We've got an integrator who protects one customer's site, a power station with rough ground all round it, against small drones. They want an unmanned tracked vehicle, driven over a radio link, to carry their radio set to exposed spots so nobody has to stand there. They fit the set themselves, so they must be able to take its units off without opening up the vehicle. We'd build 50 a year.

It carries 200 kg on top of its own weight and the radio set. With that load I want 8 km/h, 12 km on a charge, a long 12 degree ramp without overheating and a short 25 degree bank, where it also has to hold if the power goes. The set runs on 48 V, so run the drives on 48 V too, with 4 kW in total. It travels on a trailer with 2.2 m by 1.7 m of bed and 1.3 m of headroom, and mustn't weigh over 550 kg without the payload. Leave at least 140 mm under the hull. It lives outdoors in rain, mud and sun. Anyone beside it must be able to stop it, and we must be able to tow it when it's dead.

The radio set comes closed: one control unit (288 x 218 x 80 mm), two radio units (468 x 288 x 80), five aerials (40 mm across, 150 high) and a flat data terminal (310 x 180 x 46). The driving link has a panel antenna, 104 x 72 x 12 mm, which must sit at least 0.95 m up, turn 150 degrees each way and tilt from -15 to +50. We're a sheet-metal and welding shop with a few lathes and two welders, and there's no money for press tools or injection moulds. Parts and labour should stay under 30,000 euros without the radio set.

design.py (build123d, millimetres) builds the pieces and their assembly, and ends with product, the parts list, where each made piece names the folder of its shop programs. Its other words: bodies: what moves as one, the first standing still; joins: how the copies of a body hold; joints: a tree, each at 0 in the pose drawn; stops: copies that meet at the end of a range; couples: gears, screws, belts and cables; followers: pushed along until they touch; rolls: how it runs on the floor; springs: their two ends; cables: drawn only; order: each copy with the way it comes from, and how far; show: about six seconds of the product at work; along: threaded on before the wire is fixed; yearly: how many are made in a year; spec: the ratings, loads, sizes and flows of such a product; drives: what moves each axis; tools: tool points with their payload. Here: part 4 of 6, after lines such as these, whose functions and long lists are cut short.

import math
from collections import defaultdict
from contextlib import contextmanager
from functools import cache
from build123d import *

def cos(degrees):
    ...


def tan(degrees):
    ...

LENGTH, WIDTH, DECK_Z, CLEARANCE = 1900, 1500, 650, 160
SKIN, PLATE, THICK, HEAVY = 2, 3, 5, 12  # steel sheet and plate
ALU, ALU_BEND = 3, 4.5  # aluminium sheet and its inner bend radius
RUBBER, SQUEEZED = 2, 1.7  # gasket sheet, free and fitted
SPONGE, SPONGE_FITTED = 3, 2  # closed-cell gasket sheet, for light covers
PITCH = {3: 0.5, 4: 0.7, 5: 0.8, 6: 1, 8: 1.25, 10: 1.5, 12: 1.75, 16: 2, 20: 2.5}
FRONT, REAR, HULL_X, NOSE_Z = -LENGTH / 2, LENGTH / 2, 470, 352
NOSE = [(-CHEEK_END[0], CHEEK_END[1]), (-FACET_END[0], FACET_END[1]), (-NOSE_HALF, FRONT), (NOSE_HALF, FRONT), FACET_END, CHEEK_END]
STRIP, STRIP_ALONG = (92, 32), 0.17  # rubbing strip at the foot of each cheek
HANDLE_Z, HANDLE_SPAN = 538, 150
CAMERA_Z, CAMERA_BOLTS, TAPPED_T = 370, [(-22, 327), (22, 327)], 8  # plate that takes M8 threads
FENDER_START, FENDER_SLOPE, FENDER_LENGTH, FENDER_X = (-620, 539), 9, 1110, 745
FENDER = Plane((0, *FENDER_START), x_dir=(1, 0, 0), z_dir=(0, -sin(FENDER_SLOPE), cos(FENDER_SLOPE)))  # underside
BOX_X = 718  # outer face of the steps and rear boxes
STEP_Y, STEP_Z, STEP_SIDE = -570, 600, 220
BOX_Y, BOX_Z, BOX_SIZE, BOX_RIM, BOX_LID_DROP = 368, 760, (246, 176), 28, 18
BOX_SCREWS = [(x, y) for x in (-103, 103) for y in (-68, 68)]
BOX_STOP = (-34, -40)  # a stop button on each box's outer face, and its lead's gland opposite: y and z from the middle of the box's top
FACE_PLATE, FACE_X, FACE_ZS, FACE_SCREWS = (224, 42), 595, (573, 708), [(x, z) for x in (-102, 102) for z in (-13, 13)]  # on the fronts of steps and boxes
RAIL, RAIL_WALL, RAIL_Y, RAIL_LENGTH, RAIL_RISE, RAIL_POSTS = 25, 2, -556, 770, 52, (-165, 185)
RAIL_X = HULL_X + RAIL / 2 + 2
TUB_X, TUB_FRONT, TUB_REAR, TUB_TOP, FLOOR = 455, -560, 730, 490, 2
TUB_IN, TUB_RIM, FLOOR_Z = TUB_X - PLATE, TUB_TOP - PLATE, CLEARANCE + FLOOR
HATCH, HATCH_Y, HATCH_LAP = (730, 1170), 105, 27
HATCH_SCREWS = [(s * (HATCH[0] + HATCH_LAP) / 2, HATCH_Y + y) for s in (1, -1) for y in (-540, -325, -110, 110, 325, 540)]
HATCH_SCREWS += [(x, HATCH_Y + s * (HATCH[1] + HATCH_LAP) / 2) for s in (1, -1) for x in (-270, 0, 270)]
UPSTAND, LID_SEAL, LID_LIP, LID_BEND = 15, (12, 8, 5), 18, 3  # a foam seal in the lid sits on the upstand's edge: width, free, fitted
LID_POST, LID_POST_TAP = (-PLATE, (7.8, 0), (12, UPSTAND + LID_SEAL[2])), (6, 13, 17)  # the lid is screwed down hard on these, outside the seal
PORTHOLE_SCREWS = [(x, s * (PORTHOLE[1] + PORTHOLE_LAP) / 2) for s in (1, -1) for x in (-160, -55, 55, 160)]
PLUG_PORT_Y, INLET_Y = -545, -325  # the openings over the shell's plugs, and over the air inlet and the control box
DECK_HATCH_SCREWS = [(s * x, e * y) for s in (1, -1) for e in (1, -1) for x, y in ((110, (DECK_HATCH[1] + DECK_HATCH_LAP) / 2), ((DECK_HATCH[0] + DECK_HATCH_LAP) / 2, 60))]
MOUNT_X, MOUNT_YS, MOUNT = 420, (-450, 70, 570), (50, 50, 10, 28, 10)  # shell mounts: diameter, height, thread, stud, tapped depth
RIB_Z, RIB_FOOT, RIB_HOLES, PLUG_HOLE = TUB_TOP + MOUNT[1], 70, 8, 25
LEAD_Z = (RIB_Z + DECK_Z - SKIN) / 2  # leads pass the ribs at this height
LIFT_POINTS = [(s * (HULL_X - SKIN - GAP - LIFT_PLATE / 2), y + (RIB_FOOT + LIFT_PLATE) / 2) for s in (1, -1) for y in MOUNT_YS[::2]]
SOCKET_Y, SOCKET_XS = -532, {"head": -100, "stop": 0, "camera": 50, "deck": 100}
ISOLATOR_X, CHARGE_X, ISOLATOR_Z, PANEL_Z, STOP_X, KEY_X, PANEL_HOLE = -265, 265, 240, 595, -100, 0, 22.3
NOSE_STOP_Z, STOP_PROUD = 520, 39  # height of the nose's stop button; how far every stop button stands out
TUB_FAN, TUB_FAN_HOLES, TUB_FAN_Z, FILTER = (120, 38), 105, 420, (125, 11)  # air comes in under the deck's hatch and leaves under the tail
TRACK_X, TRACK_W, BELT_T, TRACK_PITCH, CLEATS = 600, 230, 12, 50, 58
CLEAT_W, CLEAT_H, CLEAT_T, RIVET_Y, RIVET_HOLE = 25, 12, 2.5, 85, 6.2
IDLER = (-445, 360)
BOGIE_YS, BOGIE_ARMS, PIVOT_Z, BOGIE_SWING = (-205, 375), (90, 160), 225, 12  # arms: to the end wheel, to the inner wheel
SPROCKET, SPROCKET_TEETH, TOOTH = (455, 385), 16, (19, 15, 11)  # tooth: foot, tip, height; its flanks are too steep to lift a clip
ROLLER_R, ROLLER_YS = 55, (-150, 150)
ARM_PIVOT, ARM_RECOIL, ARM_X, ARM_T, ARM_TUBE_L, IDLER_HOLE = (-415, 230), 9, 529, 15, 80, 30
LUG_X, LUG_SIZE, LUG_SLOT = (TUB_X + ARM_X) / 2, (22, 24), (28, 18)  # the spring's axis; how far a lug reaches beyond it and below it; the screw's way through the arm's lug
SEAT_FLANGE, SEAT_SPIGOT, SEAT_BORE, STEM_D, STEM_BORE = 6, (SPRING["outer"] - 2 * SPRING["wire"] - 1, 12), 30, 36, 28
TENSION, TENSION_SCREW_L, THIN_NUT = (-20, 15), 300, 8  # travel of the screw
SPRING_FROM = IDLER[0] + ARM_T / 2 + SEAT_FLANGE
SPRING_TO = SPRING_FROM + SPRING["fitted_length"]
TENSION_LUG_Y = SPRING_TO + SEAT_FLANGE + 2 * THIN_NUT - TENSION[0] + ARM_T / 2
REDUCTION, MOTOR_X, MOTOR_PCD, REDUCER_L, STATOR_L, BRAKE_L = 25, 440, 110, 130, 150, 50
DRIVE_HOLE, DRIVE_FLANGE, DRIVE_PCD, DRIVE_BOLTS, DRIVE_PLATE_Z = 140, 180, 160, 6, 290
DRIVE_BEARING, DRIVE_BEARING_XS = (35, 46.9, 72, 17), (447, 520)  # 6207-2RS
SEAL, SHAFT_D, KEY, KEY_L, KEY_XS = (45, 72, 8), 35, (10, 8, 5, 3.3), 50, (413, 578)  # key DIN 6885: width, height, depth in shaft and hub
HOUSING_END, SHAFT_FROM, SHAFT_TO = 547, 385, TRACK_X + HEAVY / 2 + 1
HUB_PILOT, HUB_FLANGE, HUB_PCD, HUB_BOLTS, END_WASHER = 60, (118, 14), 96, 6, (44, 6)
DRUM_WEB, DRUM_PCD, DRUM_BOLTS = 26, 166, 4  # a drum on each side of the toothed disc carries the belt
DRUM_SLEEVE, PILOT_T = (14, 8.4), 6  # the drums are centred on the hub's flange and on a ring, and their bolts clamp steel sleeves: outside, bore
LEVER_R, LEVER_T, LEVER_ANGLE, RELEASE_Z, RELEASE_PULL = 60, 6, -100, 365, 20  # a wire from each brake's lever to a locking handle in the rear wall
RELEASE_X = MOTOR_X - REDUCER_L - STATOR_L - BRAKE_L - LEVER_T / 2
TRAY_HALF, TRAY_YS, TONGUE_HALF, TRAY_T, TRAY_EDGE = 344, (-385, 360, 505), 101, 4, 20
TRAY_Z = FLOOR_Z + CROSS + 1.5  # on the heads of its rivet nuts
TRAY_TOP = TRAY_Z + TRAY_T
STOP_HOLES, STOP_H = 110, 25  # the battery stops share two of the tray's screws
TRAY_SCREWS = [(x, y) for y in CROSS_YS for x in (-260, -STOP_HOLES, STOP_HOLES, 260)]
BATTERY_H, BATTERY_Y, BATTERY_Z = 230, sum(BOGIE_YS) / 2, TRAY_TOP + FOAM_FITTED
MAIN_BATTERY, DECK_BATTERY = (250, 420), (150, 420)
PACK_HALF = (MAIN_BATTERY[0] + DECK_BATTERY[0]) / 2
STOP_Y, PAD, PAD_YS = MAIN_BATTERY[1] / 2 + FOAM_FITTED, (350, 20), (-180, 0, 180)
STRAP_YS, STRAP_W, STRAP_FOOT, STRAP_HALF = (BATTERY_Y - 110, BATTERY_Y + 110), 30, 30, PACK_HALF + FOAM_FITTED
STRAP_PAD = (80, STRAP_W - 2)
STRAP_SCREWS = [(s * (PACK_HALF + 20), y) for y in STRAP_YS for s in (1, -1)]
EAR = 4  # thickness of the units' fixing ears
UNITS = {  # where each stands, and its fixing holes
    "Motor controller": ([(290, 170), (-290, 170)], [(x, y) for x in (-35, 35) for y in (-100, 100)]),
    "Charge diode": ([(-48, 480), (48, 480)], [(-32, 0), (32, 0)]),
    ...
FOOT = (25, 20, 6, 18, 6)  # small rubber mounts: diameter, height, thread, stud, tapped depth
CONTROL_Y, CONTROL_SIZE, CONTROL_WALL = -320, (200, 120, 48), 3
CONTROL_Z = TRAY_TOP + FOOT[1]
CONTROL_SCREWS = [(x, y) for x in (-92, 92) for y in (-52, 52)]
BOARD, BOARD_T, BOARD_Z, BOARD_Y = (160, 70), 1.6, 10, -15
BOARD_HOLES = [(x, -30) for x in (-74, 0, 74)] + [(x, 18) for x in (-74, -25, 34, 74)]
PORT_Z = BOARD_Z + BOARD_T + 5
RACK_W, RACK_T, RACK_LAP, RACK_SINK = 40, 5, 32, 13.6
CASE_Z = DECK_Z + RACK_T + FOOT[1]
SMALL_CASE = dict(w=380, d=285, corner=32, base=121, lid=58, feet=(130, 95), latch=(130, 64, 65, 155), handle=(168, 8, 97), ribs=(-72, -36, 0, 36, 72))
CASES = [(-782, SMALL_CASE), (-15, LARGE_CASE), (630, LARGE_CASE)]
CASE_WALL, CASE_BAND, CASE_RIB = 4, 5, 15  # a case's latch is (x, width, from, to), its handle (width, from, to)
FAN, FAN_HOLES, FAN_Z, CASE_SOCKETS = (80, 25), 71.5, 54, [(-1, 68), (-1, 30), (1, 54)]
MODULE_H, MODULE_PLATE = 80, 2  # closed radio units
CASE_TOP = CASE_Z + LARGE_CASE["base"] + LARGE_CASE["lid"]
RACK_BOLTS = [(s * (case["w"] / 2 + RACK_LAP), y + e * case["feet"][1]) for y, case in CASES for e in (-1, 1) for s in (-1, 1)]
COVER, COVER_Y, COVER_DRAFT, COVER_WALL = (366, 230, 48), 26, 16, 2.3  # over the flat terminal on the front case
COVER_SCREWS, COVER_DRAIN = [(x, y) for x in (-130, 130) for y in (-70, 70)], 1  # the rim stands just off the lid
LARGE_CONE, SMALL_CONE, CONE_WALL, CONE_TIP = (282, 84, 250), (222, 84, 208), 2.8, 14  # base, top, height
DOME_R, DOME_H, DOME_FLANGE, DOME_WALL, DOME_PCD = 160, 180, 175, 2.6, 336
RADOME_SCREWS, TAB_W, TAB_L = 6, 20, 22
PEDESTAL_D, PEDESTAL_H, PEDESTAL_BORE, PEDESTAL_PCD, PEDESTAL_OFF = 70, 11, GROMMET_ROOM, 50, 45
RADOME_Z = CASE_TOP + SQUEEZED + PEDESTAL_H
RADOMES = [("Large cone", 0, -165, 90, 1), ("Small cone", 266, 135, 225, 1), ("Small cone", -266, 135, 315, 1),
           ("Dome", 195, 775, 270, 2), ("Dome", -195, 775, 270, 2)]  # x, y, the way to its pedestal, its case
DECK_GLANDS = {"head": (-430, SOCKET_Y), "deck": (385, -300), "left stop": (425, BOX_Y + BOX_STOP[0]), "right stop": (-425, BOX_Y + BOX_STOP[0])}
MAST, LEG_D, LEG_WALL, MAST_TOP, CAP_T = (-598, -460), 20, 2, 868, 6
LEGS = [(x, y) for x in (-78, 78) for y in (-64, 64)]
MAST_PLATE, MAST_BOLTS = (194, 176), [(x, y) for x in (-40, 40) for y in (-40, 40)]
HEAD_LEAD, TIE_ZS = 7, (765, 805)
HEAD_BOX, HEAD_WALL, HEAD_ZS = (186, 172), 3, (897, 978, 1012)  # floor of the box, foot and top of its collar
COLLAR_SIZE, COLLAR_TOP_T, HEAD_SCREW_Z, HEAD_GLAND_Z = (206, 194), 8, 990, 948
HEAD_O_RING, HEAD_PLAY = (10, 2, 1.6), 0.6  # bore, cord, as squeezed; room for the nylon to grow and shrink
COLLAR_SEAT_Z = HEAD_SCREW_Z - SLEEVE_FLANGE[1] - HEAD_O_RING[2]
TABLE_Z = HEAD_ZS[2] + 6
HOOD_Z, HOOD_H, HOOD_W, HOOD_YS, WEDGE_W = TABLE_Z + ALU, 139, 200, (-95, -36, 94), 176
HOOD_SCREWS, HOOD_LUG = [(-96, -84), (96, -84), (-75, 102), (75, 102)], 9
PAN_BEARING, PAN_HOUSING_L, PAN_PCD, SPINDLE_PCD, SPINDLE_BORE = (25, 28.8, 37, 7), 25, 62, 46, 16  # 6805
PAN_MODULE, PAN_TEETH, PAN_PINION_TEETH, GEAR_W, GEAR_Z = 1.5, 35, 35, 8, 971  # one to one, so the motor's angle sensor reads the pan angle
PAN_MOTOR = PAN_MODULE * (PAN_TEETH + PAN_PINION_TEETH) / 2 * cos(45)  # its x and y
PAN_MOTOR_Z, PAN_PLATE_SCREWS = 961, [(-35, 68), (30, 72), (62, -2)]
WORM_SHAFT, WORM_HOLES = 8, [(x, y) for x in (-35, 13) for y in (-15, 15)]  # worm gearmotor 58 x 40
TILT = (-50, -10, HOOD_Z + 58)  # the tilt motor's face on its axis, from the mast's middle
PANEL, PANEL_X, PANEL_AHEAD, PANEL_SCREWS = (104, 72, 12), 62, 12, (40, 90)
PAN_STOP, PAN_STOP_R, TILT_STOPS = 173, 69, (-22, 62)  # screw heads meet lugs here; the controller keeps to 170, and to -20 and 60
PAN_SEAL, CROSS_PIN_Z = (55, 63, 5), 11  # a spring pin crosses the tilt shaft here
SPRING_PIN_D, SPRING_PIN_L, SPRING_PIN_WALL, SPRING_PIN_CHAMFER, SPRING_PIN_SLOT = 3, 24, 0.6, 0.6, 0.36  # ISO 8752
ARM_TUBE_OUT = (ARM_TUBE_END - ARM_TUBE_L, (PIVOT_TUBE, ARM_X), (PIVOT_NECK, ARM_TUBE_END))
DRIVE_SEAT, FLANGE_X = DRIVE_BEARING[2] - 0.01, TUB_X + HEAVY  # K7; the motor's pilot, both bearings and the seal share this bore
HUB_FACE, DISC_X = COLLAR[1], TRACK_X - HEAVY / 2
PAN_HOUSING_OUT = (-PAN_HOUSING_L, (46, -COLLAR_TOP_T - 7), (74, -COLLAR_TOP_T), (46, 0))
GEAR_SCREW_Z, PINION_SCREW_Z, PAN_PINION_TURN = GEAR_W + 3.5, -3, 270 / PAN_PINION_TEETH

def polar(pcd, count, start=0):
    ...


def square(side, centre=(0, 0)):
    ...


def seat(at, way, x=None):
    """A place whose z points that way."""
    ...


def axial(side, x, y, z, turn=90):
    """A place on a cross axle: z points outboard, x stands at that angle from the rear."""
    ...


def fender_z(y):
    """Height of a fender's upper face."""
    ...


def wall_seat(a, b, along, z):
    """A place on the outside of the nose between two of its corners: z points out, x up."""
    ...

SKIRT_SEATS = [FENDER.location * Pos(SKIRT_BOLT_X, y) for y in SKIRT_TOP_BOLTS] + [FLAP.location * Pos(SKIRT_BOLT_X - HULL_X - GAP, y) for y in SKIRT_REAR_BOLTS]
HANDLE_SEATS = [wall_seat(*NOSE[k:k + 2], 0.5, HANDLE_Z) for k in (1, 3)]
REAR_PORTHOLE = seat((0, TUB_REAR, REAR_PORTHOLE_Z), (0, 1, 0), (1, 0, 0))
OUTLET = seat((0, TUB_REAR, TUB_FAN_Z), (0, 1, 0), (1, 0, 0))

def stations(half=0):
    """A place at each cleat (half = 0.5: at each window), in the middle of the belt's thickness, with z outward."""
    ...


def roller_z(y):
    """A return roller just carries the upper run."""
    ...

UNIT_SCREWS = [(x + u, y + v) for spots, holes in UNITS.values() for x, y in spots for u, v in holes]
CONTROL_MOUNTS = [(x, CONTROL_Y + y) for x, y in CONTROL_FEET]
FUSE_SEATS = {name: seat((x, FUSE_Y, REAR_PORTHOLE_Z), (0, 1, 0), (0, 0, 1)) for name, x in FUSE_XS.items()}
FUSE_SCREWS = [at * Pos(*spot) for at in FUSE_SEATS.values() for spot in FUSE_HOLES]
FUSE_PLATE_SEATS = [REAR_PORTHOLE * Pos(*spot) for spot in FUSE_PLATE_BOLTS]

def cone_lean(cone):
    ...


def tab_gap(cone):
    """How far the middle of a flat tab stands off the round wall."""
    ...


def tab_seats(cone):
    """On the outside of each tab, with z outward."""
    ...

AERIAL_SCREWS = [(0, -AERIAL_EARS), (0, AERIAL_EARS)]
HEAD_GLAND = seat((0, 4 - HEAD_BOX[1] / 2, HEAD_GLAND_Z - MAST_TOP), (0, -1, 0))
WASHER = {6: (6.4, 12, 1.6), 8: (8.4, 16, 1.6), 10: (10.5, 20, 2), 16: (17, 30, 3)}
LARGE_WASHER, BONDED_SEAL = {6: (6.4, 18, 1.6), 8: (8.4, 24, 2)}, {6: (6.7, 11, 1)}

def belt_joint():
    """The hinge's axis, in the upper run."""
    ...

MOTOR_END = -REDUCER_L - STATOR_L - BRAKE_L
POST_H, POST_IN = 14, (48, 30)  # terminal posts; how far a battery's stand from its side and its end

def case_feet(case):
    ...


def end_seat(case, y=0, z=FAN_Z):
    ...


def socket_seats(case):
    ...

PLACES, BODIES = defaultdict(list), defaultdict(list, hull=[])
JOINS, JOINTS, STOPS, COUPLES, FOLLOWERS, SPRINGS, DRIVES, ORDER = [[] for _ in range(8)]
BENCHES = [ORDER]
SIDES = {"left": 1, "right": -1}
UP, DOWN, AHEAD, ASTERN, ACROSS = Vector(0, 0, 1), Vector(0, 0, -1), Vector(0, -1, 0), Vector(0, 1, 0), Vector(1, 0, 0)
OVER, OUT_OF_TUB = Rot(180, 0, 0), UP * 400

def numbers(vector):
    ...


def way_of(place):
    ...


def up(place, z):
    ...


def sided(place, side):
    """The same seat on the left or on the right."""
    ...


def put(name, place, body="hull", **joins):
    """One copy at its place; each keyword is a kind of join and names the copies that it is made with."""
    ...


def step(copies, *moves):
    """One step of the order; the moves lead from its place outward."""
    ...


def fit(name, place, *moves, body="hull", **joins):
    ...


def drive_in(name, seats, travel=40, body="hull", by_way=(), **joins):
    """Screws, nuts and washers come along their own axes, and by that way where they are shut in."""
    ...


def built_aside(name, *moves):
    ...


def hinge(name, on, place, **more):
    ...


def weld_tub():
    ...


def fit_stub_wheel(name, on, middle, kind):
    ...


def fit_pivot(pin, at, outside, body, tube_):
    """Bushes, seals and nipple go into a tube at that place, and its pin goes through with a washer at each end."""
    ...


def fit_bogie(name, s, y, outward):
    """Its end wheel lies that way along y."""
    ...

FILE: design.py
def fit_tensioner(side, s):
    arm_body, screw_body, out, pivot = f"{side} tensioner", f"{side} tension screw", ACROSS * s, axial(s, 0, *ARM_PIVOT, 45)
    line = lambda y, way: seat((s * LUG_X, y, IDLER[1]), way, ACROSS)
    lean = math.degrees(math.atan2(ARM_PIVOT[0] - IDLER[0], IDLER[1] - ARM_PIVOT[1]))
    lock_y, seat_y, front_y = TENSION_LUG_Y + ARM_T / 2, SPRING_TO + SEAT_FLANGE, IDLER[0] - ARM_T / 2
    with built_aside(arm_body, out * 260):
        tube_ = fit("Idler tube", pivot, body=arm_body)
        arm = fit("Idler arm", Pos(s * (ARM_X + ARM_T / 2), *ARM_PIVOT) * Rot(lean, 0, 0), out * 40, body=arm_body, weld=tube_)
        drive_in("Idler axle", [axial(s, 0, *IDLER)], 30, arm_body, weld=arm)
        lug = fit("Arm lug", Pos(s * LUG_X, *IDLER) * Rot(0, 0, 90 - 90 * s), out * -30, body=arm_body, weld=arm)
        fit("Arm seat", line(SPRING_FROM, ASTERN), ASTERN * 60, body=arm_body, weld=lug)
        fit_pivot("Idler pin", pivot, ARM_TUBE_OUT, arm_body, tube_)
    # Spring and seat go in slack with the arm swung forward; on the screw, the two rear nuts then draw the spring up, and each pair of nuts is jammed
    with built_aside(f"{side} spring", ASTERN * 14, out * 300):
        spring = fit("Track spring", line(SPRING_FROM, ASTERN), body=arm_body)
        fit("Spring seat", line(SPRING_TO, AHEAD), ASTERN * 140, body=screw_body)
    for k in range(2):
        fit("Thin nut M16", line(seat_y + k * THIN_NUT, ASTERN), ASTERN * 2, out * 300, body=screw_body)
    drive_in("Thin nut M16", [line(lock_y, ASTERN)], 20)
    drive_in(f"Bolt M16x{TENSION_SCREW_L}", [line(lock_y + THIN_NUT + TENSION[1], ASTERN)], TENSION_SCREW_L + 5, screw_body)
    washer = drive_in("Washer M16", [line(front_y, AHEAD)], 40, screw_body)[0]
    for k in range(2):
        drive_in("Thin nut M16", [line(front_y - WASHER[16][2] - k * THIN_NUT, AHEAD)], 40, screw_body)
    hinge(arm_body, "hull", pivot, range=[-11, 7])
    FOLLOWERS.append({"joint": arm_body, "between": [lug, washer], "toward": 1})
    JOINTS.append({"name": screw_body, "type": "screw", "on": "hull", "moves": screw_body, "at": numbers(line(lock_y, ASTERN).position), "axis": numbers(AHEAD),
                   "pitch": PITCH[16], "range": [360 * t / PITCH[16] for t in TENSION]})
    SPRINGS.append({"copy": spring, "from": [arm_body, numbers(line(SPRING_FROM, ASTERN).position)], "to": [screw_body, numbers(line(SPRING_TO, ASTERN).position)]})


def fit_drive(side, s):
    out, body, rotor_body, lever_body = ACROSS * s, f"{side} sprocket", f"{side} rotor", f"{side} brake lever"
    shaft_at, motor_at = axial(s, 0, *SPROCKET, 0), axial(s, MOTOR_X, *SPROCKET, 180)
    key_at = lambda z: shaft_at * seat((SHAFT_D / 2 - KEY[2], 0, z), (1, 0, 0), (0, 0, 1))
    on_flange = lambda spots, z=0: [shaft_at * Pos(x, y, FLANGE_X + z) for x, y in spots]

    def fit_bearing(z, way):
        step([put("Drive bearing outer ring", up(shaft_at, z), press=housing), put("Drive bearing inner ring", up(shaft_at, z), body, press=f"Drive shaft-{1 + (s < 0)}")], way)

    with built_aside(f"{side} drive", out * 650):
        housing = fit("Bearing housing", shaft_at)
        fit_bearing(DRIVE_BEARING_XS[1], out * 40)
        shaft = fit("Drive shaft", shaft_at, out * 180, body=body)
        fit_bearing(DRIVE_BEARING_XS[0], out * -90)
        fit("Drive circlip", up(shaft_at, DRIVE_BEARING_XS[0] - 1.5), out * -70, body=body, snap=shaft)
        fit("Shaft seal", up(shaft_at, HOUSING_END) * OVER, out * 80, press=housing)
        drive_in(f"Key 10x8x{KEY_L}", [key_at(z) for z in KEY_XS], 20, body, press=shaft)
        _, stator, _, _, rotor, output = step([put("Reducer", motor_at), put("Motor stator", motor_at), put("Motor brake", motor_at),
                                                   put("Brake lever", axial(s, MOTOR_X, *SPROCKET, LEVER_ANGLE), lever_body),
                                                   put("Motor rotor", motor_at, rotor_body), put("Reducer output", up(shaft_at, MOTOR_X), body)], out * -80)
        drive_in("Cap screw M8x40", on_flange(polar(MOTOR_PCD, 4, 45)), 60)
    drive_in("Washer M8", on_flange(polar(DRIVE_PCD, DRIVE_BOLTS, 30)))
    drive_in("Bolt M8x25", on_flange(polar(DRIVE_PCD, DRIVE_BOLTS, 30), WASHER[8][2]))

    release, release_at = f"{side} brake release", seat((s * RELEASE_X, TUB_REAR, RELEASE_Z), ASTERN, ACROSS)
    guide, handle = step([put("Release guide", release_at), put("Release handle", release_at, release)], ASTERN * 70)
    drive_in("Gland nut", [up(release_at * OVER, FLOOR)], 60, by_way=[OUT_OF_TUB])
    fit("Release switch", release_at, AHEAD * 50, OUT_OF_TUB)

    for name, at in ((body, shaft_at), (rotor_body, motor_at), (lever_body, up(motor_at, MOTOR_END))):
        hinge(name, "hull", at)
    hinge(release, "hull", release_at, type="slide", axis=numbers(ASTERN), range=[0, RELEASE_PULL], holds_by=[handle, guide])
    COUPLES.append({"follows": lever_body, "drive": release, "ratio": round(math.degrees(1 / LEVER_R), 3), "cable": True})
    COUPLES.append({"follows": rotor_body, "drive": body, "ratio": REDUCTION, "between": [rotor, output], "unit": True})
    # 2 kW at 3000 rpm is 6.4 N m; 25 : 1 at 94 % gives 150 N m up to 5.8 km/h, and 4200 rpm with the field weakened give 8 km/h
    DRIVES.append({"joint": body, "by": [stator, rotor], "rated": 150, "peak": 300, "speed": 1000, "brake": True})


def fit_sprocket(side, s):
    out, body, shaft_at = ACROSS * s, f"{side} sprocket", axial(s, 0, *SPROCKET, 0)
    fit("Sprocket hub", shaft_at, out * 130, body=body)
    with built_aside(f"{side} sprocket wheel", out * 80):
        disc = fit("Sprocket disc", up(shaft_at, DISC_X), body=body)
        faces = [up(up(shaft_at, TRACK_X) * turn, HEAVY / 2) for turn in (Rot(), OVER)]
        drive_in("Sprocket drum", [faces[0], faces[1] * Rot(0, 0, 45)], body=body)
        bolts = [faces[0] * Pos(x, y, DRUM_WEB) for x, y in polar(DRUM_PCD, DRUM_BOLTS, 22.5)]
        nuts = [up(at * OVER, 2 * DRUM_WEB + HEAVY) for at in bolts]
        drive_in("Drum sleeve", [up(at, -DRUM_WEB) for at in bolts + nuts], 50, body)
        drive_in("Large washer M8", bolts, body=body)
        drive_in("Bolt M8x80", [up(at, LARGE_WASHER[8][2]) for at in bolts], 90, body)
        drive_in("Large washer M8", nuts, body=body)
        drive_in("Lock nut M8", [up(at, LARGE_WASHER[8][2]) for at in nuts], body=body)
    drive_in("Drum pilot", [up(shaft_at, DISC_X + HEAVY)], 60, body)
    drive_in("Bolt M10x30", [shaft_at * Pos(x, y, DISC_X + HEAVY + PILOT_T) for x, y in polar(HUB_PCD, HUB_BOLTS, 30)], 60, body)
    drive_in("End washer", [up(shaft_at, SHAFT_TO + 1)], 60, body)
    drive_in("Bolt M12x30", [up(shaft_at, SHAFT_TO + 1 + END_WASHER[1])], 60, body)
    return disc


def fit_running_gear(side, s):
    fit_tensioner(side, s)
    fit_drive(side, s)
    treads = {}
    for end, y, outward in zip(("front", "rear"), BOGIE_YS, (-1, 1)):
        treads |= fit_bogie(f"{side} {end} bogie", s, y, outward)
    disc = fit_sprocket(side, s)
    treads[f"{side} idler"] = fit_stub_wheel(f"{side} idler", f"{side} tensioner", axial(s, TRACK_X, *IDLER), "Wheel")
    for end, y in zip(("front", "rear"), ROLLER_YS):
        treads[f"{side} {end} roller"] = fit_stub_wheel(f"{side} {end} roller", "hull", axial(s, TRACK_X, y, roller_z(y)), "Return roller")
    loop = axial(1, s * TRACK_X, 0, 0, 0)
    belt = put("Track belt", loop)
    BENCHES[-1].append({"put": [belt], "in_place": "wound"})
    fit("Track pin", loop * belt_joint(), ACROSS * s * 250, press=belt)
    for at in stations():
        spots = [loop * at * Pos(0, e * RIVET_Y) for e in (1, -1)]
        drive_in("Cleat", [loop * up(at, BELT_T / 2) * Rot(0, 0, 90)], 20)
        backs, rivet_way = [up(spot * OVER, BELT_T / 2) for spot in spots], way_of(spots[0])
        if spots[0].position.Y > SPROCKET[0] and rivet_way.Z > 0:  # on the sprocket the washers come in round the belt's edges
            washers = [drive_in("Large washer M6", [back], 10, by_way=(ACROSS * e * 42, rivet_way * 150))[0] for back, e in zip(backs, (1, -1))]
        else:
            washers = drive_in("Large washer M6", backs, 10)
        rivets = drive_in("Rivet", [up(spot, BELT_T / 2 + CLEAT_T) for spot in spots], 25)
        JOINS.extend([rivet, washer, "stake"] for rivet, washer in zip(rivets, washers))
    COUPLES.extend({"follows": wheel, "drive": f"{side} sprocket", "between": [tread, disc], "belt": belt} for wheel, tread in treads.items())
    return treads


def fit_switch(name, knob, place, wall, *way_in, body=None):
    """A 22 mm panel switch: bezel and knob from the front, contacts from behind."""
    body = body or name.lower()
    bezel, head = step([put(f"{name} bezel", place), put(f"{name} {knob}", place, body)], way_of(place) * 30)
    drive_in(f"{name} contacts", [up(place, -wall)], -45, by_way=way_in)
    travel = {"type": "slide", "range": [0, 5]} if knob == "head" else {"range": [0, 90]}
    hinge(body, "hull", place, axis=numbers(-way_of(place)), holds_by=[head, bezel], **travel)


def connector(use, part):
    """The name of a socket, its nut, plug or cap; those of the deck rail have no prefix."""
    return (part if use == "deck" else f"{use} {part}").capitalize()


def fit_sockets(use, seats, wall, *way_in):
    drive_in(connector(use, "socket"), seats, 30)
    drive_in(connector(use, "socket nut"), [up(at * OVER, wall) for at in seats], 15, by_way=way_in)


CONTROL = Pos(0, CONTROL_Y, CONTROL_Z)
BATTERIES = {"Traction battery": (MAIN_BATTERY, MAIN_BATTERY[0] / 2 - PACK_HALF), "Deck battery": (DECK_BATTERY, PACK_HALF - DECK_BATTERY[0] / 2)}
TUB_SOCKETS = {name: Pos(x, SOCKET_Y, TUB_TOP) for name, x in SOCKET_XS.items()}
ISOLATOR, CHARGE_SOCKET = [seat((x, TUB_REAR, ISOLATOR_Z), ASTERN, ACROSS) for x in (ISOLATOR_X, CHARGE_X)]
LID_Z = TUB_TOP + LID_POST[-1][1] + SKIN
INLET = Pos(0, INLET_Y, LID_Z + SPONGE_FITTED + SKIN)


def porthole_nuts(y, z, sheet, screws=PORTHOLE_SCREWS):
    drive_in("Clinch nut M6", [Pos(u, y + v, z - SKIN) * OVER for u, v in screws], 20, press=sheet)


def close_porthole(at, kind="Service", screws=PORTHOLE_SCREWS):
    drive_in(f"{kind} gasket", [at], 30)
    drive_in(f"{kind} lid", [up(at, SPONGE_FITTED)], 30)
    drive_in("Bolt M6x12", [at * Pos(*spot, SPONGE_FITTED + SKIN) for spot in screws], 20)


def fit_fan(at, wall, *way_in):
    drive_in("Tub fan", [up(at, -wall)], -85, by_way=way_in)
    drive_in("Fan filter", [at])
    drive_in("Fan screw", [at * Pos(*spot, 2) for spot in square(TUB_FAN_HOLES)])


def fit_electrics():
    on_tray = lambda spots, z=0: [Pos(x, y, TRAY_TOP + z) for x, y in spots]
    fit_switch("Isolator", "knob", ISOLATOR, FLOOR, OUT_OF_TUB)
    for use, at in TUB_SOCKETS.items():
        fit_sockets(use, [at], PLATE, ASTERN * 100, OUT_OF_TUB)
    fit_sockets("charge", [CHARGE_SOCKET], FLOOR, AHEAD * 45, OUT_OF_TUB)
    drive_in("Charge socket cap", [CHARGE_SOCKET], 20)
    with built_aside("fuse plate", AHEAD * 75, OUT_OF_TUB):
        plate = fit("Fuse plate", Pos())
        drive_in("Clinch nut M6", [up(at * OVER, FLOOR + SKIN) for at in FUSE_PLATE_SEATS], 20, press=plate)
        drive_in("Clinch nut M5", [up(at * OVER, SKIN) for at in FUSE_SCREWS], 20, press=plate)
        drive_in("Fuse holder", list(FUSE_SEATS.values()), 100)
        drive_in("Cap screw M5x12", [up(at, EAR) for at in FUSE_SCREWS], 100)
    drive_in("Bolt M6x12", FUSE_PLATE_SEATS)
    fit_fan(OUTLET, FLOOR, OUT_OF_TUB)
    with built_aside("tray", OUT_OF_TUB):
        tray = fit("Tray", Pos(0, 0, TRAY_Z))
        drive_in("Clinch nut M6", [at * OVER for at in on_tray(STRAP_SCREWS + CONTROL_MOUNTS, -TRAY_T)], 20, press=tray)
        drive_in("Clinch nut M5", [at * OVER for at in on_tray(UNIT_SCREWS, -TRAY_T)], 20, press=tray)
        for name, (spots, _) in UNITS.items():
            drive_in(name, on_tray(spots), 100)
        drive_in("Cap screw M5x12", on_tray(UNIT_SCREWS, EAR), 100)
        drive_in("Small mount", on_tray(CONTROL_MOUNTS), 100)
        with built_aside("control box", UP * 100):
            top = CONTROL_SIZE[2]
            box = fit("Control box", CONTROL)
            board_seats = [CONTROL * Pos(x, y + BOARD_Y, BOARD_Z) for x, y in BOARD_HOLES]
            lid_seats = [CONTROL * Pos(x, y, top) for x, y in CONTROL_SCREWS]
            drive_in("Insert M3", board_seats, 60, press=box)  # all inserts are knurled and pressed in hot
            drive_in("Insert M4", lid_seats, 20, press=box)
            fit("Entry seal", CONTROL * seat((0, CONTROL_SIZE[1] / 2, PORT_Z), ASTERN, ACROSS), ASTERN * 20, glue=box)
            fit("Vehicle board", CONTROL * Pos(0, BOARD_Y, BOARD_Z), UP * 60)
            drive_in("Cap screw M3x6", [up(at, BOARD_T) for at in board_seats], 60)
            fit("Control gasket", up(CONTROL, top), UP * 20)
            fit("Control lid", up(CONTROL, top + SQUEEZED), UP * 20)
            drive_in("Cap screw M4x10", [up(at, SQUEEZED + SKIN) for at in lid_seats])
        drive_in("Washer M6", on_tray(CONTROL_MOUNTS, FOOT[1] + EAR + 1), 100)
        drive_in("Cap screw M6x12", on_tray(CONTROL_MOUNTS, FOOT[1] + EAR + 1 + WASHER[6][2]), 100)
        drive_in("Battery pad", on_tray([(0, BATTERY_Y + y) for y in PAD_YS]), 100, glue=tray)
    drive_in("Cap screw M6x20", on_tray([spot for spot in TRAY_SCREWS if abs(spot[0]) != STOP_HOLES]), 400)
    for name, (_, x) in BATTERIES.items():
        fit(name, Pos(x, BATTERY_Y, BATTERY_Z), OUT_OF_TUB)
    for end, way, turn in (("rear", ASTERN, 0), ("front", AHEAD, 180)):
        at = Pos(0, BATTERY_Y, TRAY_TOP) * Rot(0, 0, turn) * Pos(0, STOP_Y)
        with built_aside(f"{end} battery stop", way * 8, OUT_OF_TUB):
            stop = fit("Battery stop", at)
            drive_in("Battery pad", [at * seat((0, 0, STOP_H - PAD[1] / 2), AHEAD, ACROSS)], glue=stop)
    drive_in("Cap screw M6x20", on_tray([spot for spot in TRAY_SCREWS if abs(spot[0]) == STOP_HOLES], SKIN), 400)
    for end, y in zip(("front", "rear"), STRAP_YS):
        with built_aside(f"{end} battery strap", OUT_OF_TUB):
            strap = fit("Battery strap", Pos(0, y, TRAY_TOP))
            drive_in("Strap pad", [axial(-s, -STRAP_HALF, y, BATTERY_Z + STRAP_PAD[0]) for s in SIDES.values()], glue=strap)
    drive_in("Cap screw M6x12", on_tray(STRAP_SCREWS, SKIN), 400)
    with built_aside("tub lid", UP * 40):
        lid = fit("Tub lid", Pos(0, HATCH_Y, LID_Z))
        porthole_nuts(INLET_Y, LID_Z, lid)
        fit("Tub gasket", Pos(0, HATCH_Y, LID_Z - SKIN - LID_SEAL[1]), DOWN * 30, glue=lid)
    drive_in("Bolt M6x12", [Pos(x, y, LID_Z) for x, y in HATCH_SCREWS])
    drive_in("Service gasket", [Pos(0, INLET_Y, LID_Z)], 30)
    with built_aside("inlet fan", UP * 60):
        fit("Fan lid", up(INLET, -SKIN))
        fit_fan(INLET, SKIN)
    drive_in("Bolt M6x12", [INLET * Pos(*spot) for spot in PORTHOLE_SCREWS], 20)
    close_porthole(REAR_PORTHOLE)


MOUNTS = [Pos(s * MOUNT_X, y) for s in (1, -1) for y in MOUNT_YS]
RAIL_Z = lambda y: fender_z(y) + RAIL_RISE
HANGERS = [seat((KEY_X, TUB_REAR + 5, LEAD_Z), AHEAD, ACROSS), seat((SOCKET_XS["camera"], -740, LEAD_Z), AHEAD, ACROSS), seat((-380, SOCKET_Y, LEAD_Z), ACROSS, ASTERN)]
FACES = {s: [seat((s * FACE_X, y, z), AHEAD, ACROSS) for y, z in zip((STEP_Y, BOX_Y - BOX_SIZE[1] / 2), FACE_ZS)] for s in SIDES.values()}
STOP_BUTTON, KEY_SWITCH = [seat((x, REAR, PANEL_Z), ASTERN, ACROSS) for x in (STOP_X, KEY_X)]
NOSE_STOP = seat((0, FRONT, NOSE_STOP_Z), AHEAD, ACROSS)
SIDE_STOPS = {side: seat((s * BOX_X, BOX_Y + BOX_STOP[0], BOX_Z + BOX_STOP[1]), ACROSS * s, UP) for side, s in SIDES.items()}


def fit_shell_mounts():
    drive_in("Shell mount", [up(at, TUB_TOP) for at in MOUNTS])
    for s in SIDES.values():
        drive_in("Lock nut M10", [Pos(s * MOUNT_X, y, TUB_RIM) * OVER for y in MOUNT_YS], 26, by_way=(ACROSS * s * -67, OUT_OF_TUB))


def fit_glands(seats, wall):
    drive_in("Gland", seats, 20)
    drive_in("Gland nut", [up(at * OVER, wall) for at in seats], 15)


def weld_shell():
    deck = fit("Deck", Pos(0, 0, DECK_Z - SKIN))
    drive_in("Clinch nut M6", [Pos(x, y, DECK_Z - SKIN) * OVER for x, y in RACK_BOLTS], 20, press=deck)
    porthole_nuts(PLUG_PORT_Y, DECK_Z, deck)
    porthole_nuts(INLET_Y, DECK_Z, deck, DECK_HATCH_SCREWS)
    for at in HANGERS:
        fit("Lead hanger", at, DOWN * 30, weld=deck)
    ribs = [fit("Deck rib", Pos(0, y, RIB_Z), DOWN * 30, weld=deck) for y in MOUNT_YS]
    nose, tail = fit("Nose wall", Pos(), AHEAD * 450, weld=deck), fit("Tail wall", Pos(), ASTERN * 150, weld=deck)
    fit("Nose floor", Pos(0, 0, NOSE_Z), DOWN * 30, weld=nose)
    fit("Camera tab", Pos(0, FRONT, NOSE_Z), AHEAD * 30, weld=nose)
    rails, boxes = {}, []
    for side, s in SIDES.items():
        out, hand = ACROSS * s, side.capitalize()
        lifts = [fit("Lifting plate", Pos(x, y, DECK_Z - SKIN - TAPPED_T), DOWN * 130, weld=[deck, rib]) for (x, y), rib in zip([p for p in LIFT_POINTS if s * p[0] > 0], ribs[::2])]
        wall = fit("Side wall", Pos(s * (HULL_X - SKIN / 2), 0), out * 30, weld=[deck, nose, tail, *ribs, *lifts])
        cheek = NOSE[4:] if s > 0 else NOSE[:2]
        drive_in("Cheek strip", [wall_seat(*cheek, 0.5 + s * (STRIP_ALONG - 0.5), NOSE_Z + STRIP[1] / 2)], 20, weld=nose)
        with built_aside(f"{side} fender", out * 400):
            fender = fit(f"{hand} fender", Pos(), weld=[wall, nose])
            drive_in("Weld nut M8", [sided(at * OVER, s) for at in SKIRT_SEATS], 20, weld=fender)
        with built_aside(f"{side} step", UP * 200):
            tread = fit("Step" if s > 0 else "Mast step", Pos(), weld=[fender, wall])
            drive_in("Clinch nut M5", [FACES[s][0] * Pos(*spot, -SKIN) * OVER for spot in FACE_SCREWS], 20, press=tread)
            if s < 0:
                fit("Step plate", Pos(*MAST, STEP_Z - SKIN - TAPPED_T), DOWN * 60, weld=tread)
        box_at = Pos(s * (BOX_X - BOX_SIZE[0] / 2), BOX_Y, BOX_Z)
        with built_aside(f"{side} box", UP * 150):
            box = fit("Rear box" if s > 0 else "Mirrored rear box", box_at, weld=fender)
            drive_in("Clinch nut M6", [box_at * Pos(x, y, -SKIN) * OVER for x, y in BOX_SCREWS], 20, press=box)
            drive_in("Clinch nut M5", [FACES[s][1] * Pos(*spot, -SKIN) * OVER for spot in FACE_SCREWS], 20, press=box)
        props = drive_in("Rail post", [Pos(s * RAIL_X, y, fender_z(y)) for y in RAIL_POSTS], 150, weld=fender)
        rail_at = seat((s * RAIL_X, RAIL_Y, RAIL_Z(RAIL_Y) + RAIL / 2 / cos(FENDER_SLOPE)), FENDER.y_dir, ACROSS)
        rails[fit("Rail", rail_at, UP * 200, weld=props)] = rail_at
        boxes.append(box_at)
    return rails, boxes


def trim_shell(rails, boxes):
    """What goes on after welding and painting."""
    for rail, at in rails.items():
        drive_in("Rail plug", [up(at, RAIL_LENGTH), at * OVER], 20, press=rail)
    faces = [at for pair in FACES.values() for at in pair]
    drive_in("Face plate", faces, 20)
    drive_in("Painted button screw M5x10", [at * Pos(*spot, SKIN) for at in faces for spot in FACE_SCREWS], 20)
    for side, s in SIDES.items():  # contacts and gland nuts go in through the boxes' openings
        fit_switch("Stop button", "head", SIDE_STOPS[side], SKIN, UP * 200, body=f"{side} stop button")
        inner = seat((s * (BOX_X - BOX_SIZE[0]), BOX_Y + BOX_STOP[0], BOX_Z + BOX_STOP[1]), ACROSS * -s)
        drive_in("Gland", [inner], 20)
        drive_in("Gland nut", [up(inner * OVER, SKIN)], 60, by_way=[UP * 200])
    drive_in("Box gasket", boxes, 30)
    drive_in("Box lid", [up(at, SQUEEZED + SKIN) for at in boxes], 30)
    drive_in("Button screw M6x12", [at * Pos(x, y, SQUEEZED + SKIN) for at in boxes for x, y in BOX_SCREWS])
    for k, name in [(k, "stop") for k in range(len(MOUNT_YS))] + [(0, "deck")]:
        drive_in("Rib grommet", [seat((SOCKET_XS[name], MOUNT_YS[k] + RIB_FOOT / 2, LEAD_Z), ASTERN)], 20, snap=f"Deck rib-{k + 1}")
    for k, at in enumerate(HANGERS):
        drive_in("Rib grommet", [at], 20, snap=f"Lead hanger-{k + 1}")
    drive_in("Bow handle", HANDLE_SEATS)
    drive_in("Cap screw M8x16", [up(at * Pos(e * HANDLE_SPAN / 2, 0) * OVER, PLATE) for at in HANDLE_SEATS for e in (1, -1)], by_way=(ASTERN * 360, DOWN * 300))
    step([put(name, seat((0, FRONT, CAMERA_Z), AHEAD, UP)) for name in ("Camera foot", "Camera")], AHEAD * 30)
    drive_in("Bolt M8x12", [seat((x, FRONT - PLATE, z), AHEAD) for x, z in CAMERA_BOLTS])
    fit_switch("Stop button", "head", STOP_BUTTON, SKIN, DOWN * 300)
    fit_switch("Stop button", "head", NOSE_STOP, PLATE, ASTERN * 360, DOWN * 300, body="nose stop button")
    fit_switch("Key switch", "key", KEY_SWITCH, SKIN, DOWN * 300)
    fit_glands([Pos(*spot, DECK_Z) for spot in DECK_GLANDS.values()], SKIN)


def fit_shell():
    with built_aside("shell", UP * 450):
        trim_shell(*weld_shell())
    drive_in("Washer M10", [up(at, RIB_Z + SKIN) for at in MOUNTS], 150)
    drive_in("Cap screw M10x12", [up(at, RIB_Z + SKIN + WASHER[10][2]) for at in MOUNTS], 150)
    drive_in("Hole plug", [up(at, DECK_Z) for at in MOUNTS], 20, snap="Deck-1")
    for use, at in TUB_SOCKETS.items():  # through the front service opening
        fit(connector(use, "plug"), at, UP * 210)
    close_porthole(Pos(0, PLUG_PORT_Y, DECK_Z))
    close_porthole(Pos(0, INLET_Y, DECK_Z), "Deck", DECK_HATCH_SCREWS)
    drive_in("Bolt M10x12", [Pos(x, y, DECK_Z) for x, y in LIFT_POINTS], 20)


def fit_radome(kind, at, plate):
    """On a pedestal whose screws go through the lid of its case and the plate under it."""
    foot, cone = Pos(0, 0, CASE_TOP - RADOME_Z) * at * Pos(PEDESTAL_OFF, 0), {"Large cone": LARGE_CONE, "Small cone": SMALL_CONE}.get(kind)
    rim = [at * tab for tab in tab_seats(cone)] if cone else [at * Pos(x, y, ALU) for x, y in polar(DOME_PCD, RADOME_SCREWS)]
    aerial = [at * Pos(x, y, ALU) for x, y in AERIAL_SCREWS]
    drive_in("Pedestal gasket", [foot])
    drive_in("Pedestal", [up(foot, SQUEEZED)])
    with built_aside(f"radome base {len(PLACES['Pedestal'])}", UP * 40):
        base = fit(f"{kind} base", at)
        drive_in("Clinch nut M5", [up(spot * OVER, ALU) for spot in rim + aerial], 10, press=base)
        fit("Cable bush", at * Pos(PEDESTAL_OFF, 0, ALU), UP * 20, snap=base)
    bolts = [foot * Pos(x, y) for x, y in polar(PEDESTAL_PCD, 3)]
    drive_in("Cap screw M6x30", [up(spot, SQUEEZED + PEDESTAL_H + ALU) for spot in bolts])
    drive_in("Lock nut M6", [up(spot * OVER, CASE_WALL + ALU) for spot in bolts], 20)
    drive_in("Cable bush", [up(foot * OVER, CASE_WALL + ALU)], 20, snap=plate)
    drive_in("Aerial", [up(at, ALU)])
    drive_in("Cap screw M5x10", [up(spot, EAR) for spot in aerial])
    if not cone:
        drive_in("Dome gasket", [up(at, ALU)], 180)
    drive_in(kind, [at if cone else up(at, ALU + SQUEEZED)], 180)
    wall = CONE_WALL + tab_gap(cone) * cos(cone_lean(cone)) if cone else SQUEEZED + DOME_WALL
    drive_in("Painted button screw M5x10", [up(spot, wall) for spot in rim], 15)


RADOME_PLACES = [(kind, Pos(x, y, RADOME_Z) * Rot(0, 0, way), k) for kind, x, y, way, k in RADOMES]
PLUGGED = [(0, 2), (1, 0), (1, 1), (1, 2), (2, 1)]  # case and socket


def fit_case(k, name):
    y, case = CASES[k]
    at, size = Pos(0, y, CASE_Z), "Small" if case is SMALL_CASE else "Large"
    feet, top = [at * Pos(*spot) for spot in case_feet(case)], case["base"] + case["lid"]
    with built_aside(f"{name} case".lower(), UP * 350):
        step([put(f"{size} case base", at), put(f"{size} case handle", at * Pos(0, -case["d"] / 2))])
        for e in (1, -1):
            with built_aside(f"{name} rack {e:+}".lower(), DOWN * 40):
                rack_at = Pos(0, y + e * case["feet"][1], DECK_Z)
                fit("Short rack" if case is SMALL_CASE else "Long rack", rack_at)
                mounts = [rack_at * Pos(s * case["feet"][0], 0) * OVER for s in (1, -1)]
                drive_in("Small mount", [up(spot, -RACK_T - FOOT[1]) for spot in mounts], -30)
                drive_in("Countersunk screw M6x10", mounts)
        drive_in(f"{size} radio unit", [up(at, CASE_WALL)], 130)
        drive_in("Lock nut M6", [up(spot, CASE_WALL + MODULE_PLATE) for spot in feet], 130)
        end = at * end_seat(case)
        fit("Fan", up(end, -CASE_WALL), UP * 130)
        drive_in("Fan guard", [end])
        drive_in("Fan screw", [end * Pos(u, v, 1.8) for u, v in square(FAN_HOLES)])
        fit_sockets("deck", [at * spot for spot in socket_seats(case)], CASE_WALL, UP * 130)
        with built_aside(f"{name} lid".lower(), UP * 100):
            fit(f"{name} case lid", at)
            if case is SMALL_CASE:
                roof = at * Pos(0, COVER_Y, top)
                terminal = up(roof, SQUEEZED)
                drive_in("Terminal gasket", [roof])
                drive_in("Flat terminal", [terminal])
                drive_in("Cap screw M5x12", [up(roof * Pos(*spot) * OVER, CASE_WALL) for spot in COVER_SCREWS])
                drive_in("Terminal cover", [terminal], 60)
                drive_in("Painted button screw M5x10", [terminal * Pos(*spot, COVER[2]) for spot in COVER_SCREWS])
            else:
                plate = fit("Lid plate", up(at, top - CASE_WALL - ALU), DOWN * 100)
                for kind, place, _ in [row for row in RADOME_PLACES if row[2] == k]:
                    fit_radome(kind, place, plate)
        for e in (1, -1):  # two latches in front and two behind, so the lid lifts off; they are drawn shut
            step([put(f"{size} case latch", at * Rot(0, 0, 90 - 90 * e) * Pos(s * case["latch"][0], -case["d"] / 2)) for s in (1, -1)], AHEAD * 30 * e)
    drive_in("Bolt M6x12", [Pos(u, v, DECK_Z + RACK_T) for u, v in RACK_BOLTS[4 * k:4 * k + 4]], 25)
    for n, socket in enumerate(socket_seats(case)):
        drive_in("Plug" if (k, n) in PLUGGED else "Socket cap", [at * socket], 20)


HEAD = Pos(*MAST)
PAN_AT, TILT_AT = HEAD * Pos(PAN_MOTOR, PAN_MOTOR, PAN_MOTOR_Z), HEAD * seat(TILT, ACROSS, AHEAD)


def fit_worm_motor(place, on, body, turn, move):
    pair = step([put("Worm gearmotor", place, on), put("Worm gearmotor shaft", place * Rot(0, 0, turn), body)], move)
    return pair, drive_in("Cap screw M4x8", [place * Pos(x, y, ALU) for x, y in WORM_HOLES], 15, on)

def fit_head():
    on_head = lambda spots, z: [HEAD * Pos(x, y, z) for x, y in spots]
    with built_aside("mast", UP * 300):
        foot = fit("Mast foot", up(HEAD, STEP_Z))
        legs = drive_in("Mast leg", on_head(LEGS, STEP_Z + THICK), 20, weld=foot)
        fit("Mast cap", up(HEAD, MAST_TOP - CAP_T), UP * 20, weld=legs)
    drive_in("Bolt M8x16", on_head(MAST_BOLTS, STEP_Z + THICK), 30)
    BENCHES[-1].append({"put": [put("Cable tie", HEAD * Pos(*LEGS[2], z), tie=legs[2]) for z in TIE_ZS], "in_place": "tied"})
    with built_aside("head box", UP * 30):
        fit("Head box", up(HEAD, MAST_TOP))
        fit_glands([up(HEAD, MAST_TOP) * HEAD_GLAND], HEAD_WALL)
    drive_in("Head pillar", on_head(LEGS, MAST_TOP), 120)
    fit("Collar gasket", up(HEAD, HEAD_ZS[1] - SPONGE_FITTED), UP * 20)
    top = up(HEAD, HEAD_ZS[2])
    with built_aside("pan unit", UP * 120):
        collar = fit("Head collar", top)
        plate_seats = [at * OVER for at in on_head(PAN_PLATE_SCREWS, PAN_MOTOR_Z)]
        housing_seats = [at * OVER for at in on_head(polar(PAN_PCD, 4), HEAD_ZS[2] - COLLAR_TOP_T)]
        drive_in("Insert M4", [up(at, -ALU) for at in plate_seats] + housing_seats, 40, press=collar)
        fit("Pan seal", top, UP * 20, press=collar)
        with built_aside("pan bearing", DOWN * 60):
            housing = fit("Pan housing", top)
            for z, way in ((-PAN_BEARING[3], UP), (-PAN_HOUSING_L, DOWN)):
                step([put("Pan bearing outer ring", up(top, z), press=housing), put("Pan bearing inner ring", up(top, z), "pan")], way * 20)
                if way == UP:
                    fit("Pan spacer", up(top, PAN_BEARING[3] - PAN_HOUSING_L), DOWN * 30, body="pan")
        drive_in("Cap screw M4x12", [up(at, -COLLAR_TOP_T - PAN_HOUSING_OUT[1][1]) for at in housing_seats])
        spindle = fit("Pan spindle", top, UP * 60, body="pan")
        gear_at = up(HEAD, GEAR_Z)
        gear = fit("Pan gear", gear_at, DOWN * 40, body="pan")
        drive_in("Set screw M4x10", [gear_at * seat((SPINDLE_BORE / 2 + 11, 0, GEAR_SCREW_Z), ACROSS)], 25, "pan", [DOWN * 60])
        fit("Circlip", up(gear_at, -1.2), DOWN * 20, body="pan", snap=spindle)
        with built_aside("pan motor", DOWN * 60):
            fit("Pan motor plate", up(HEAD, PAN_MOTOR_Z))
            pan_motor, _ = fit_worm_motor(PAN_AT, "hull", "pan pinion", PAN_PINION_TURN, DOWN * 30)
            pinion_at = up(PAN_AT, GEAR_Z - PAN_MOTOR_Z) * Rot(0, 0, PAN_PINION_TURN)
            pinion = fit("Pan pinion", pinion_at, UP * 20, body="pan pinion")
            drive_in("Set screw M4x8", [pinion_at * seat((11, 0, PINION_SCREW_Z), ACROSS)], 12, "pan pinion")
        drive_in("Cap screw M4x10", plate_seats, 50)
    drive_in("Head O-ring", on_head(LEGS, COLLAR_SEAT_Z + HEAD_O_RING[2] / 2))
    drive_in("Head sleeve", on_head(LEGS, HEAD_SCREW_Z))
    drive_in("Bonded seal M6", on_head(LEGS, HEAD_SCREW_Z))
    drive_in("Cap screw M6x130", on_head(LEGS, HEAD_SCREW_Z + BONDED_SEAL[6][2]), 160)
    with built_aside("turntable", UP * 20):
        table = fit("Turntable", up(HEAD, TABLE_Z), body="pan")
        drive_in("Clinch nut M4", [at * OVER for at in on_head(HOOD_SCREWS, TABLE_Z)], 20, "pan", press=table)
        drive_in("Clinch nut M4", on_head([(0, PAN_STOP_R)], HOOD_Z), 20, "pan", press=table)
        pan_stop = drive_in("Cap screw M4x8", [HEAD * Pos(0, PAN_STOP_R, TABLE_Z) * OVER], 20, "pan")[0]
    with built_aside("tilt unit", UP * 30):
        bracket = fit("Tilt bracket", up(HEAD, HOOD_Z), body="pan")
        fit("Cable bush", up(HEAD, HOOD_Z + ALU), UP * 20, body="pan", snap=bracket)
        tilt_motor, tilt_screws = fit_worm_motor(TILT_AT, "pan", "tilt", 0, ACROSS * -30)
    drive_in("Cap screw M4x10", on_head(polar(SPINDLE_PCD, 4, 45), HOOD_Z + ALU), 100, "pan")
    with built_aside("link panel", ACROSS * 150):
        cradle = fit("Tilt cradle", TILT_AT, body="tilt")
        drive_in("Link panel", [TILT_AT * seat((PANEL_AHEAD, 0, PANEL_X), (1, 0, 0), (0, 0, 1))], 20, "tilt")
        drive_in("Cap screw M4x10", [TILT_AT * seat((PANEL_AHEAD - 5, 0, z), (-1, 0, 0)) for z in PANEL_SCREWS], 20, "tilt")
    drive_in("Spring pin", [TILT_AT * seat((0, -SPRING_PIN_L / 2, CROSS_PIN_Z), (0, -1, 0), (0, 0, 1))], 40, "tilt", press=tilt_motor[1])
    fit("Hood gasket", up(HEAD, HOOD_Z), UP * 150, body="pan")
    fit("Hood", up(HEAD, HOOD_Z), UP * 150, body="pan")
    drive_in("Cap screw M4x16", on_head(HOOD_SCREWS, HOOD_Z + HOOD_LUG), 20, "pan")
    hinge("pan", "hull", top, axis=[0, 0, 1], range=[-PAN_STOP, PAN_STOP])
    hinge("pan pinion", "hull", PAN_AT, axis=[0, 0, 1])
    hinge("tilt", "pan", TILT_AT, axis=[-1, 0, 0], range=list(TILT_STOPS))
    STOPS.extend({"joint": "pan", "at": e * PAN_STOP, "between": [pan_stop, collar]} for e in (1, -1))
    STOPS.extend({"joint": "tilt", "at": end, "between": [cradle, screw]} for end, screw in zip(TILT_STOPS, tilt_screws[2:]))
    COUPLES.append({"follows": "pan pinion", "drive": "pan", "ratio": -PAN_TEETH / PAN_PINION_TEETH, "between": [pinion, gear]})
    DRIVES.append({"joint": "pan", "by": pan_motor, "rated": 3.3, "peak": 5.2, "speed": 45})  # the worms lock themselves
    DRIVES.append({"joint": "tilt", "by": tilt_motor, "rated": 3.5, "peak": 5.5, "speed": 30})


weld_tub()
fit_shell_mounts()
TREADS = {side: fit_running_gear(side, s) for side, s in SIDES.items()}
fit_electrics()
fit_shell()
fit_head()
for index, where in enumerate(("Front", "Middle", "Rear")):
    fit_case(index, where)
for where, hand in SIDES.items():
    fit(f"{where.capitalize()} skirt", Pos(), ACROSS * hand * 60)
    drive_in("Button screw M8x12", [sided(up(at, 2 * SKIN), hand) for at in SKIRT_SEATS], 20)


# ---------------------------------------------------------------- Leads where a cover hides them
# Their lugs, their service loops and the ties that hold them every 200 mm in the tub are left out

CABLES = []


def lead(d, colour, *points, radius=None):
    """A cable along straight runs with round corners; a point is (x, y, z), or (body, (x, y, z)) off the hull."""
    bodies = [p[0] if isinstance(p, tuple) and isinstance(p[0], str) else "hull" for p in points]
    pts = [Vector(p[1] if body != "hull" else p) for p, body in zip(points, bodies)]
    ways = [(b - a).normalized() for a, b in zip(pts, pts[1:])]
    through = [(bodies[0], pts[0], ways[0])]
    for body, corner, before, after in zip(bodies[1:], pts[1:], ways, ways[1:]):
        back = (radius or 3.6 * d) * tan(before.get_angle(after) / 2)
        through += [(body, corner - before * back, before), (body, corner + after * back, after)]
    through.append((bodies[-1], pts[-1], ways[-1]))
    CABLES.append({"d": d, "finish": f"{colour} rubber", "through": [[body, numbers(at), numbers(way)] for body, at, way in through]})


def high(point, z):
    return point[0], point[1], z


def post_pair(name, k, apart, z):
    x, y = UNITS[name][0][k]
    return [(x + e * apart, y, TRAY_TOP + z + POST_H) for e in (-1, 1)]
